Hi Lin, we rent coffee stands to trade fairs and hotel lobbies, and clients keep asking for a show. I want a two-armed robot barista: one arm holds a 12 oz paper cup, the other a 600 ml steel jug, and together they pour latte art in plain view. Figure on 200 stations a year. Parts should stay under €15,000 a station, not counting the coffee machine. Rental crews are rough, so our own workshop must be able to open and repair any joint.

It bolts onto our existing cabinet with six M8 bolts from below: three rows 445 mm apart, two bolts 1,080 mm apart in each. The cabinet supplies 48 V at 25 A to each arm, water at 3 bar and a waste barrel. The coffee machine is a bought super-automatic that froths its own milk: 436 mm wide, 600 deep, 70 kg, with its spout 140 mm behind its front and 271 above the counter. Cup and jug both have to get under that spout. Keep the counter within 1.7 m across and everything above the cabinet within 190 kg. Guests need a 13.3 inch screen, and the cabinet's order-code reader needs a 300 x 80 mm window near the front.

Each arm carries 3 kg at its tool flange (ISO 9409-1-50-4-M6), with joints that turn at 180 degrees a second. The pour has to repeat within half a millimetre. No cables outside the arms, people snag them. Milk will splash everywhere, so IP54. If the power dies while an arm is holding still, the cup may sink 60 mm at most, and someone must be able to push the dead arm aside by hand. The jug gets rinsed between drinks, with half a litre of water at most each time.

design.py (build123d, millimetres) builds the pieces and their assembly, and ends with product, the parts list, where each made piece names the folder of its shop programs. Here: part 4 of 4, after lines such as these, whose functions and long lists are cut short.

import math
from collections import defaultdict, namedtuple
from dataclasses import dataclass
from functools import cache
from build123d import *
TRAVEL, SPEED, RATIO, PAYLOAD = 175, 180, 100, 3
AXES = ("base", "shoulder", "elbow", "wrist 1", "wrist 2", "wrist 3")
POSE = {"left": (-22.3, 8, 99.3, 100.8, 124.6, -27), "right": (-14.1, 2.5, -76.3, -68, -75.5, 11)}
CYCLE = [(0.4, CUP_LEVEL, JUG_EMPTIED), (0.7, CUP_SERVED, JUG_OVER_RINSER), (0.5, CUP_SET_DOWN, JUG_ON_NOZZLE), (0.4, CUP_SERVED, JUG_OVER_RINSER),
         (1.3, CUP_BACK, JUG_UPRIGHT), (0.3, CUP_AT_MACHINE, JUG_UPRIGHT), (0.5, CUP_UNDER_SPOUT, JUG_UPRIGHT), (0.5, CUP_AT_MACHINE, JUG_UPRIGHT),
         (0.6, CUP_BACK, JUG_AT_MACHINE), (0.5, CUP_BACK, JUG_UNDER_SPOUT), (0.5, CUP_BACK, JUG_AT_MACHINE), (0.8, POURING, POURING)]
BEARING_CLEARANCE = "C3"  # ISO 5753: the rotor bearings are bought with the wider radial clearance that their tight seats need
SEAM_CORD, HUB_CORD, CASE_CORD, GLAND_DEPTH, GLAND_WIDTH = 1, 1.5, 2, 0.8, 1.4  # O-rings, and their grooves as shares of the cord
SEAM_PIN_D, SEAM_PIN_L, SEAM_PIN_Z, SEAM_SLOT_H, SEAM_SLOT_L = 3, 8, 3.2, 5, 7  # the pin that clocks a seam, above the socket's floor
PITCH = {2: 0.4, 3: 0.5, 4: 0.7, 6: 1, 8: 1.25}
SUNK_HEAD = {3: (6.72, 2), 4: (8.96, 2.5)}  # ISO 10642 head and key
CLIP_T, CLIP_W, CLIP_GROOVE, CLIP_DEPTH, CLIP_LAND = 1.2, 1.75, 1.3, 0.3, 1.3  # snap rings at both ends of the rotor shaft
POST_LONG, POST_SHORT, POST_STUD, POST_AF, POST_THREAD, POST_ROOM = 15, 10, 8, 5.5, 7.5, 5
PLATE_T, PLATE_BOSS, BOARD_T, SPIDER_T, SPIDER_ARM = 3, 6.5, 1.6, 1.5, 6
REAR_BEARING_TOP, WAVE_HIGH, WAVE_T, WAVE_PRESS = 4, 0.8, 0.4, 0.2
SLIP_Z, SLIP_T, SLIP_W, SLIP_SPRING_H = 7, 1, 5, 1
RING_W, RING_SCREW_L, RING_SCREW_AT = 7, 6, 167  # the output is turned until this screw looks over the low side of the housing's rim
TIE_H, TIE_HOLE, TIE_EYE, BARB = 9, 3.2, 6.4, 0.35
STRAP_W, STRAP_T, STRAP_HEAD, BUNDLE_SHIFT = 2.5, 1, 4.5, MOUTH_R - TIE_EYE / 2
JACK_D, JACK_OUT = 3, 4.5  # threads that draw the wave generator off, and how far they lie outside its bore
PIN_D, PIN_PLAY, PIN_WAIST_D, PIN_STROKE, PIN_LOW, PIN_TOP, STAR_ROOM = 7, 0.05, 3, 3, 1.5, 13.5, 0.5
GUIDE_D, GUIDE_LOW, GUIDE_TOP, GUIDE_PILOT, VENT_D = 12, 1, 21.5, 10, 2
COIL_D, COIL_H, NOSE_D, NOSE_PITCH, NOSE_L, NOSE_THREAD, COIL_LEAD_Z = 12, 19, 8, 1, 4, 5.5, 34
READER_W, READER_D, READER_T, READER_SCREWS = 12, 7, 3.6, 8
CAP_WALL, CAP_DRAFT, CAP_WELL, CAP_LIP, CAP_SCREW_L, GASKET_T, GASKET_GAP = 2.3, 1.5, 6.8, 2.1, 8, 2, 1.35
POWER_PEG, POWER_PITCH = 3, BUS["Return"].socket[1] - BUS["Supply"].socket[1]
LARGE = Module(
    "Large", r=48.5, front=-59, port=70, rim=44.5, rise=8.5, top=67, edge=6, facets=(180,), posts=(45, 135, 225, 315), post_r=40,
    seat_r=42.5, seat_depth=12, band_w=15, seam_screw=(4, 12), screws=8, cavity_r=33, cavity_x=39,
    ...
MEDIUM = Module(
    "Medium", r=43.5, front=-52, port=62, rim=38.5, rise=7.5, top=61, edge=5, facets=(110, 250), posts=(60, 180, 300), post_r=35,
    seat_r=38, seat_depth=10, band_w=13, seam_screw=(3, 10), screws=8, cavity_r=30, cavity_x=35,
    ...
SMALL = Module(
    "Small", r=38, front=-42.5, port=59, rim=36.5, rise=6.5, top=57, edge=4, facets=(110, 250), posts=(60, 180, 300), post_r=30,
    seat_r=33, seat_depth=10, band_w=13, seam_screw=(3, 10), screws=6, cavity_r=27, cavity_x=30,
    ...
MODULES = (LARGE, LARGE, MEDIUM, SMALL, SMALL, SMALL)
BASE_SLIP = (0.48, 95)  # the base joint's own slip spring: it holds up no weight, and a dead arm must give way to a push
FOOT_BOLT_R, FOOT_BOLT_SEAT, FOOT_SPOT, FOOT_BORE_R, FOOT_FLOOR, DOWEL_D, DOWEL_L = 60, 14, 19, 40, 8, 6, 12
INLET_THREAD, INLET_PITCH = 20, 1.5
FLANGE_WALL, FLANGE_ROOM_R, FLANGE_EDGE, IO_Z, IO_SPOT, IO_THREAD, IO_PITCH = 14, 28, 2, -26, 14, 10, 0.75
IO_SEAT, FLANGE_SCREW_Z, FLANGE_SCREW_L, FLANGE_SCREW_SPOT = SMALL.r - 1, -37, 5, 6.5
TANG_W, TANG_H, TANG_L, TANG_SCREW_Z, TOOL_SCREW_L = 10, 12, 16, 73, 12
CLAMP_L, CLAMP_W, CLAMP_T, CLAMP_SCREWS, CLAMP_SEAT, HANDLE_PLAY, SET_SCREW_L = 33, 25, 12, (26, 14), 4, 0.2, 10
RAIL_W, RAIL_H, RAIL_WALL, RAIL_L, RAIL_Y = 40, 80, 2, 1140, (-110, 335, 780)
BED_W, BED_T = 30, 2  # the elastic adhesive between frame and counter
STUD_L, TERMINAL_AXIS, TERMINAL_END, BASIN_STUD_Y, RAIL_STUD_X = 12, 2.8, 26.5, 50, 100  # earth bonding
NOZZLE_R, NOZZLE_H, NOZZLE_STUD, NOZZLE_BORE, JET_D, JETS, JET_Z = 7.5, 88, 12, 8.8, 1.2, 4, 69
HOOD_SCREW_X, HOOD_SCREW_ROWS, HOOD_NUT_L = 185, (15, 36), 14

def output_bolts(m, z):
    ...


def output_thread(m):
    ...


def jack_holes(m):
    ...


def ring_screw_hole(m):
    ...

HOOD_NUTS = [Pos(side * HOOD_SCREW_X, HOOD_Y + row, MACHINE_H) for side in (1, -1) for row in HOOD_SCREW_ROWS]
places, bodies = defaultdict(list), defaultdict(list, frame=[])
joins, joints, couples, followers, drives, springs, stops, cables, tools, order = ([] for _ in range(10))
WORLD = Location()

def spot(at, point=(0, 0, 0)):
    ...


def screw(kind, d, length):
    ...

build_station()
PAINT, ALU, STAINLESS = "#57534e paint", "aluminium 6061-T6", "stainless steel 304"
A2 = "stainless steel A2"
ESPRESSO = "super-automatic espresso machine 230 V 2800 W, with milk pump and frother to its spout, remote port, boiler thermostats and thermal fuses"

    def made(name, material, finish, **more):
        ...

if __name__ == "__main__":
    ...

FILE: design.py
    def bought(name, unit, material, finish, grams, **more):
        return {name: {"bought": unit, "material": material, "finish": finish, "grams": grams, **more}}

    def thread(at, d, depth, male=False, pitch=None):
        return {"male": male, "d": d, "pitch": pitch or PITCH[d], "from": spot(at), "to": spot(at, (0, 0, -depth))}

    def module_pieces(m, gear_grams, motor_grams, small_grams):
        n = m.name
        gear = f"strain wave reducer, high-torque series, size {m.gear}, short unit with sealed crossed roller bearing and no input shaft, {RATIO} to 1, {m.torque[1]} N m peak"
        motor = f"frameless torque motor {2 * m.stator_r} x {m.stack}, bore {2 * m.magnet_bore_r}, {m.motor[0]} N m, wound for 48 V, {m.motor[1]} A, {m.motor[2]} rpm"
        return {
            **made(f"{n} housing", "aluminium A356", PAINT), **made(f"{n} cap", "ABS", PAINT), **made(f"{n} gasket", "foam", "black rubber"),
            **made(f"{n} band", "rubber NBR", "#26221f plastic"), **made(f"{n} slide ring", "acetal (POM)", "#8a857c plastic"),
            **made(f"{n} output flange", ALU, "aluminium"), **made(f"{n} cable tube", ALU, "aluminium"), **made(f"{n} rotor shaft", "steel C45", "steel"),
            **made(f"{n} bearing plate", ALU, "aluminium"), **made(f"{n} brake star", "alloy steel 42CrMo4", "blackened steel"),
            **made(f"{n} drive board", "FR4", "green plastic"), **made(f"{n} cable plate", "aluminium 5052-H32", "aluminium"),
            **made(f"{n} friction washer", "phosphor bronze", "bronze"),
            **bought(f"{n} reducer case", gear, "alloy steel", "grey steel", gear_grams[0]),
            **bought(f"{n} reducer output", gear, "bearing steel", "bright steel", gear_grams[1],
                     threads=[thread(at, m.output_screw[0], output_thread(m)) for at in output_bolts(m, m.output_z)]),
            **bought(f"{n} wave generator", gear, "alloy steel", "bright steel", gear_grams[2], threads=[thread(at, JACK_D, m.spline_w) for at in jack_holes(m)]),
            **bought(f"{n} stator", motor, "laminated silicon steel, copper", "copper", motor_grams[0]),

            **bought(f"{n} magnet ring", motor, "steel ring with neodymium magnets", "nickel", motor_grams[1]),
            **{f"{n} bearing {ring} ring": {"bought": f"BEARING {m.bearing[0]}", "clearance": BEARING_CLEARANCE} for ring in ("inner", "outer")},
            **bought(f"{n} wave washer", f"wave spring washer for a {m.bearing[2]} mm bearing, free height 1.6, {m.preload[1]} N at {WAVE_HIGH}", "spring steel", "bright steel", 0.4, flexible=True),
            **bought(f"{n} shaft seal", f"grease seal G {m.bearing[1]} x {m.seal[0]} x {m.seal[1]}, NBR", "rubber", "black rubber", small_grams[0]),
            **bought(f"{n} tail seal", "grease seal G {} x {} x {}, NBR".format(*m.tail_seal), "rubber", "black rubber", 1.5),
            **{f"{n} {where} O-ring": {"bought": f"ORING {2 * (r - cord):g}x{cord}"}
               for where, r, cord in (("seam", m.seat_r, SEAM_CORD), ("hub", m.hub_r, HUB_CORD), ("case", m.case_ring_r, CASE_CORD))},
            **bought(f"{n} slip spring", f"wave spring washer for a {2 * m.nose_r:g} mm shaft, {m.slip[0]} thick, free height 2, {m.slip[1]} N at {SLIP_SPRING_H}",
                     "spring steel", "bright steel", 2.5 * m.slip[0], flexible=True),
            **bought(f"{n} snap ring", f"shaft circlip without lugs SW {2 * m.nose_r:g} x {CLIP_T}", "spring steel", "blackened steel", m.nose_r / 10, flexible=True),
            **bought(f"{n} incremental ring", f"magnetic encoder ring, bore {2 * m.nose_r:g} with a flat, incremental", "ferrite on steel", "black plastic", small_grams[1]),
            **bought(f"{n} absolute ring", f"magnetic encoder ring, bore {2 * m.ring_seat_r:g} with a flat, two tracks, absolute 19 bit", "ferrite on steel", "black plastic", small_grams[2],
                     threads=[thread(ring_screw_hole(m), 2, RING_W)]),
            **bought(f"{n} support bush", f"slit clip bearing {2 * m.ring_seat_r:g} x {2 * m.ring_seat_r + 2:g} for {SPIDER_T} sheet, plastic", "filled pa6", "dark grey plastic", 0.5)}

    def connector(kind, unit, material, finish, grams):
        return bought(f"{kind} socket", f"upright board socket, {unit}", material, finish, grams) | bought(f"{kind} plug", f"cable plug, {unit}", material, finish, grams)

    SEALANT = "bead of food-safe MS polymer sealant"
    SOLENOID = f"tubular push solenoid {COIL_D} x {COIL_H} with a through stem and an M{NOSE_D} x {NOSE_PITCH} nose, 48 V 3 W, 0.6 N at stroke {PIN_STROKE}; held at 0.75 W with 1.2 N"
    pieces = {
        **module_pieces(LARGE, (530, 310, 100), (270, 112), (3, 17, 9)), **module_pieces(MEDIUM, (420, 220, 60), (138, 54), (2, 14, 8)),
        **module_pieces(SMALL, (260, 120, 35), (83, 33), (1.5, 12, 7)),
        **bought("Large base slip spring", f"wave spring washer for a {2 * LARGE.nose_r:g} mm shaft, {BASE_SLIP[0]} thick, free height 2, {BASE_SLIP[1]} N at {SLIP_SPRING_H}, blackened as its mark",
                 "spring steel", "blackened steel", 1.2, flexible=True),
        **made("Foot", ALU, PAINT), **made("Skirt", "aluminium 5052-H32", PAINT), **made("Upper arm tube", ALU, PAINT), **made("Forearm tube", ALU, PAINT),
        **made("Elbow", "aluminium A356", PAINT), **made("Tool flange", ALU, PAINT), **made("Tool adapter", ALU, PAINT),
        **made("Brake sleeve", "brass C360", "brass", threads=[thread(Pos(0, 0, GUIDE_TOP), NOSE_D, NOSE_THREAD, pitch=NOSE_PITCH)]),
        **made("Tool board", "FR4", "green plastic"), **made("Brake pin", "steel C45", "steel"), **made("Brake spring", "spring steel", "steel"),
        **made("Cup cone", "PA12", PAINT), **made("Cup fork", "aluminium 7075-T6", "grey anodised aluminium"), **made("Pitcher holder", ALU, PAINT), **made("Handle clamp", ALU, "anodised aluminium"),
        **made("Long rail", "mild steel S235", "black paint"), **made("Cross rail", "mild steel S235", "black paint"), **made("Arm pad", "mild steel S235", "black paint"),
        **made("Rail sleeve", "mild steel S235", "black paint"), **made("Pad bearer", "mild steel S235", "black paint"),
        **made("Front counter", "phenolic laminate", "#6f6a62 plastic"), **made("Rear counter", "phenolic laminate", "#6f6a62 plastic"),
        **made("Reader cover", "acrylic", "black plastic"),  # smoked sheet
        **{k: v for name in ("Tray rim", "Basin", "Basin end", "Drain spigot", "Drain plate", "Grate", "Splash ring", "Nozzle") for k, v in made(name, STAINLESS, "stainless steel").items()},
        **made("Screen hood", "steel DC01", "black paint"), **made("Hood side", "steel DC01", "black paint"),
        **bought("Solenoid", SOLENOID, "steel, copper", "blue plastic", 13, threads=[thread(Pos(0, 0, GUIDE_TOP), NOSE_D, NOSE_L, True, NOSE_PITCH)]),
        **bought("Solenoid plunger", SOLENOID, "nickel-plated steel", "steel", 3),
        **connector("Power", f"2 poles at {POWER_PITCH} pitch, 60 V 30 A, shrouded, polarised and latched, with snap-in crimp contacts", "PA6", "black plastic", 1.8),
        **connector("Tool lead", "JST GH, 4 poles, 1 A", "PA6", "white plastic", 0.15),
        **bought("Saddle tie", f"cable tie, {STRAP_W} wide, closed round saddle and harness", "PA6", "white plastic", 0.2),
        **connector("Motor", "MR30, 3 poles, 15 A, 30 A peak", "PA6", "yellow plastic", 1.3), **connector("CAN", "JST GH, 2 poles, 1 A", "PA6", "white plastic", 0.1),
        **connector("Brake", "JST PH, 2 poles, 2 A", "PA6", "white plastic", 0.1), **connector("Encoder", "JST SH, 6 poles, 1 A", "PA6", "white plastic", 0.1),
        **bought("Harness tie", f"push-mount cable tie on a {TIE_H} stand-off, for a {TIE_HOLE} hole, closed on {TIE_EYE}", "PA6", "white plastic", 0.3),
        **bought("Skirt sealant", SEALANT, "MS polymer", "dark grey plastic", 18), **bought("Foot sealant", SEALANT, "MS polymer", "dark grey plastic", 1),
        **bought("Tray sealant", SEALANT, "MS polymer", "dark grey plastic", 22),
        **bought("Counter adhesive", f"bed of two-part elastic MS polymer adhesive sealant, {BED_T} thick", "MS polymer", "dark grey plastic", 500),
        **bought("Incremental reader", "magnetic encoder read head, solder-down, A B Z, 3.3 V", "FR4", "black plastic", 0.3),
        **bought("Absolute reader", "absolute magnetic encoder read head, SPI, 5 V, with flat cable", "FR4", "black plastic", 1,
                 threads=[thread(Pos(0, side * READER_SCREWS / 2), 2, READER_T) for side in (1, -1)]),
        **{k: v for name, length in (("Long", POST_LONG), ("Short", POST_SHORT)) for k, v in bought(
            f"{name} standoff", f"male-female hexagon standoff M3 x {length} + {POST_STUD}, brass", "brass", "brass", length / 4.5,
            threads=[thread(WORLD, 3, POST_STUD, True), thread(Pos(0, 0, length), 3, POST_THREAD)]).items()},
        **bought("Base connector", "DC power inlet, circular panel connector M20, 2 poles 60 V 30 A, 2 signal poles and earth, keyed, with leads", "brass, nickel plated", "nickel", 35,
                 threads=[thread(WORLD, INLET_THREAD, FOOT_FLOOR + 4, True, INLET_PITCH)]),
        **bought("Tool socket", "circular panel connector M8, 4 poles, 60 V DC 4 A, keyed, potted, IP67, with leads and a dust cap", "brass, nickel plated", "black plastic", 6,
                 threads=[thread(WORLD, IO_THREAD, IO_THREAD, True, IO_PITCH)]),
        **bought("Sealing screw", f"self-sealing socket screw M3 x {CAP_SCREW_L}, O-ring under the head, locking patch", A2, "stainless steel", 0.8,
                 threads=[thread(WORLD, 3, CAP_SCREW_L, True)]),
        **bought("Earth stud", f"weld stud M6 x {STUD_L}, ISO 13918 PT, stainless A2", A2, "stainless steel", 2.6, threads=[thread(Pos(0, 0, STUD_L), 6, STUD_L - 1, True)]),
        **bought("Earth terminal", "sleeved crimp lug for an M6 stud and 4 mm2 wire", "copper, tinned", "tin", 2),
        **bought("Grommet", "desk cable grommet 60, flange 70, black", "ABS", "black plastic", 11),
        **bought("Paper cup", "paper cup 12 oz, 90 x 110", "card", "#c9a46a paint", 11, prop=True),
        **bought("Pitcher", "milk pitcher 600 ml, stainless", STAINLESS, "stainless steel", 255),
        **bought("Display", "13.3 inch open-frame monitor 12 V 10 W", "glass, steel", "#2a2030 plastic", 1100),
        **bought("Machine body", ESPRESSO, "steel", "black paint", 64500, threads=[thread(at, 6, HOOD_NUT_L) for at in HOOD_NUTS]),
        **bought("Machine drip tray", ESPRESSO, STAINLESS, "stainless steel", 2000),
        **bought("Machine brow", ESPRESSO, "aluminium", "aluminium", 700), **bought("Machine panel", ESPRESSO, "glass", "#15151a plastic", 600),
        **bought("Machine trim", ESPRESSO, "aluminium", "aluminium", 200), **bought("Machine spout", ESPRESSO, "brass", "chrome", 600),
        **bought("Machine fascia", ESPRESSO, STAINLESS, "stainless steel", 500), **bought("Machine light", ESPRESSO, "acrylic", "#5fe0a8 plastic", 10),
        **bought("Machine wand", ESPRESSO, STAINLESS, "chrome", 120), **bought("Machine wand grip", ESPRESSO, "silicone", "black rubber", 2),
        **bought("Machine halo", ESPRESSO, "acrylic", "#5fe0a8 plastic", 2), **bought("Machine downlight", ESPRESSO, "acrylic", "white plastic", 0.5),
        "Seam pin": {"bought": f"ISO2338 {SEAM_PIN_D}x{SEAM_PIN_L}"}, "Flange screw": {"bought": f"ISO7380 M3x{FLANGE_SCREW_L}"},
        "Dowel": {"bought": f"ISO2338 {DOWEL_D}x{DOWEL_L}"}, "Ring screw": {"bought": f"ISO4026 M2x{RING_SCREW_L}"}, "Earth nut": {"bought": "ISO4032 M6"},
        "Set screw": {"bought": f"ISO4026 M4x{SET_SCREW_L}"}, "Tool screw": {"bought": f"ISO4762 M3x{TOOL_SCREW_L}"},
        **{name: {"bought": f"{'ISO4762' if name.startswith('Cap') else 'ISO10642'} {name.split()[-1]}"} for name in places if " screw M" in name}}
    for d, length in {m.seam_screw for m in MODULES}:  # their holes pass the seam's O-ring, so each is sealed under its own head
        pieces |= bought(screw("Sunk", d, length), f"self-sealing countersunk socket screw M{d} x {length}, head to ISO 10642, O-ring under the head, class 10.9, zinc flake",
                         "steel", "grey steel", round(d * d * length / 140, 1), threads=[thread(Pos(0, 0, (d - SUNK_HEAD[d][0]) / 2), d, length + (d - SUNK_HEAD[d][0]) / 2, True)])
    # The pitcher's two set screws have a nylon patch; all other screws in the arms and tools go in with medium thread locker.
    # Reducer screws are class 12.9; the caps' screws get 0.15 N m.
    for name in ("Set screw", "Tool screw", "Flange screw", "Earth nut", screw("Sunk", 4, 20), screw("Cap", 6, 14), screw("Cap", 8, 25)):  # within reach of splashes
        pieces[name] |= {"material": A2, "finish": "stainless steel"}

    product = {
        "name": "Dual-arm latte art barista robot",
        "yearly": 200,
        "pieces": pieces, "bodies": bodies, "joins": joins, "joints": joints, "couples": couples, "followers": followers, "drives": drives, "tools": tools,
        "springs": springs, "stops": stops, "order": order,
        # Drives: the gearing passes 65%. The elbow's rating is its motor's; the wrists' is their reducer's rated torque, and that of base and
        # shoulder their reducer's largest average torque (it is rated 52 N m for its full life). Each peak is the reducer's repeated peak.
        # Rail: 48 V, limited and fused at 25 A, from each arm's controller in the cabinet to its base connector (30 A). All six axes at rated
        # torque and full speed draw 21 A, and the tool board is fused at 3 A. The controller's braking load hangs on the arm's side of fuse and contactor.
        # The two-channel stop button there has the drives halt the arms, then cuts the rail and shuts the rinser's valve, which is in the cabinet too.
        # Harness, from board to board through the cable tubes and ports: red 48 V and black return, each 2.5 mm2 fine-stranded FEP (35 A) all the way,
        # on latched two-pole plugs of 30 A; yellow CAN pair. The wires are threaded with their crimped contacts on (bores 8 and more, slits 6.5 and
        # more), and the contacts then snap into the plug. Each joint's twist lies between two ties, on the cable plate and on the output flange's
        # saddle, so no plug turns or is pulled. Between them the three lie in a wrap-round braided sleeve, which isn't drawn
        # The CAN bus ends in 120 ohms in the controller and on the tool board, and has a clamp on every board. Neither it nor the rail leaves the arm:
        # the grey lead gives the tool socket 24 V 0.5 A (off until asked for, current limited), 0 V, a self-protected output and a clamped input.
        # Each drive board makes its own 5 V (0.6 A) and 3.3 V for controller, transceiver and both encoders.
        # With the rail open, the choppers on base and shoulder boards hold it at 53 V without firmware: 370 W, 48 J a stop. Each has its own
        # reference and stays off without its 5 V. Stuck on, it blows its time-lag fuse; a thermal fuse under each resistor opens on any lesser overload.
        # Orange wires: three phases from the bridge to the stator, on 15 A plugs (large 1 mm2, 8 A rated, 13.5 A peak; medium 0.75 mm2, 5.5 A, 12 A;
        # small 0.5 mm2, 2.1 A, 7.5 A).
        # Blue twin lead: the board's brake output to the solenoid; without power the spring lifts the pin into the star, which slips until the
        # rotor stands, and slips too when the arm is forced. To start, the drive rocks the star off the pin.
        # White flat cable: absolute reader to the board's SPI input. The incremental reader is soldered under the board, on 3.3 V.
        # Black leads: 230 V 16 A with earth, behind a residual current breaker, to the espresso machine; 12 V with video to the display.
        # Grey lead: from the station's computer to the machine's remote port, which starts espresso or milk foam at the spout.
        # Green leads: frame and rinser to the cabinet's earth bar; each arm is earthed through its foot and its base connector.
        "cables": cables,
        "show": [{"move": {f"{side} {axis}": angle for side, pose in zip(POSE, poses) for axis, angle in zip(AXES, pose)}, "seconds": seconds} for seconds, *poses in CYCLE],
        "stands": False, "mounted": [f"Long rail-{k + 1}" for k in range(len(RAIL_Y))],
        "spec": {"grams": 165000,  # two 16 kg arms; tools, counter, frame, rinser, espresso machine and screen are estimated at 133 kg
                 "volts": 48, "flows": [{"of": "water", "bar": 3, "bore": JET_D, "in": spot(places["Nozzle"][0], (0, 0, 1 - NOZZLE_STUD)),
                                         "out": spot(places["Nozzle"][0], (NOZZLE_R - 0.5, 0, JET_Z))}]},
    }
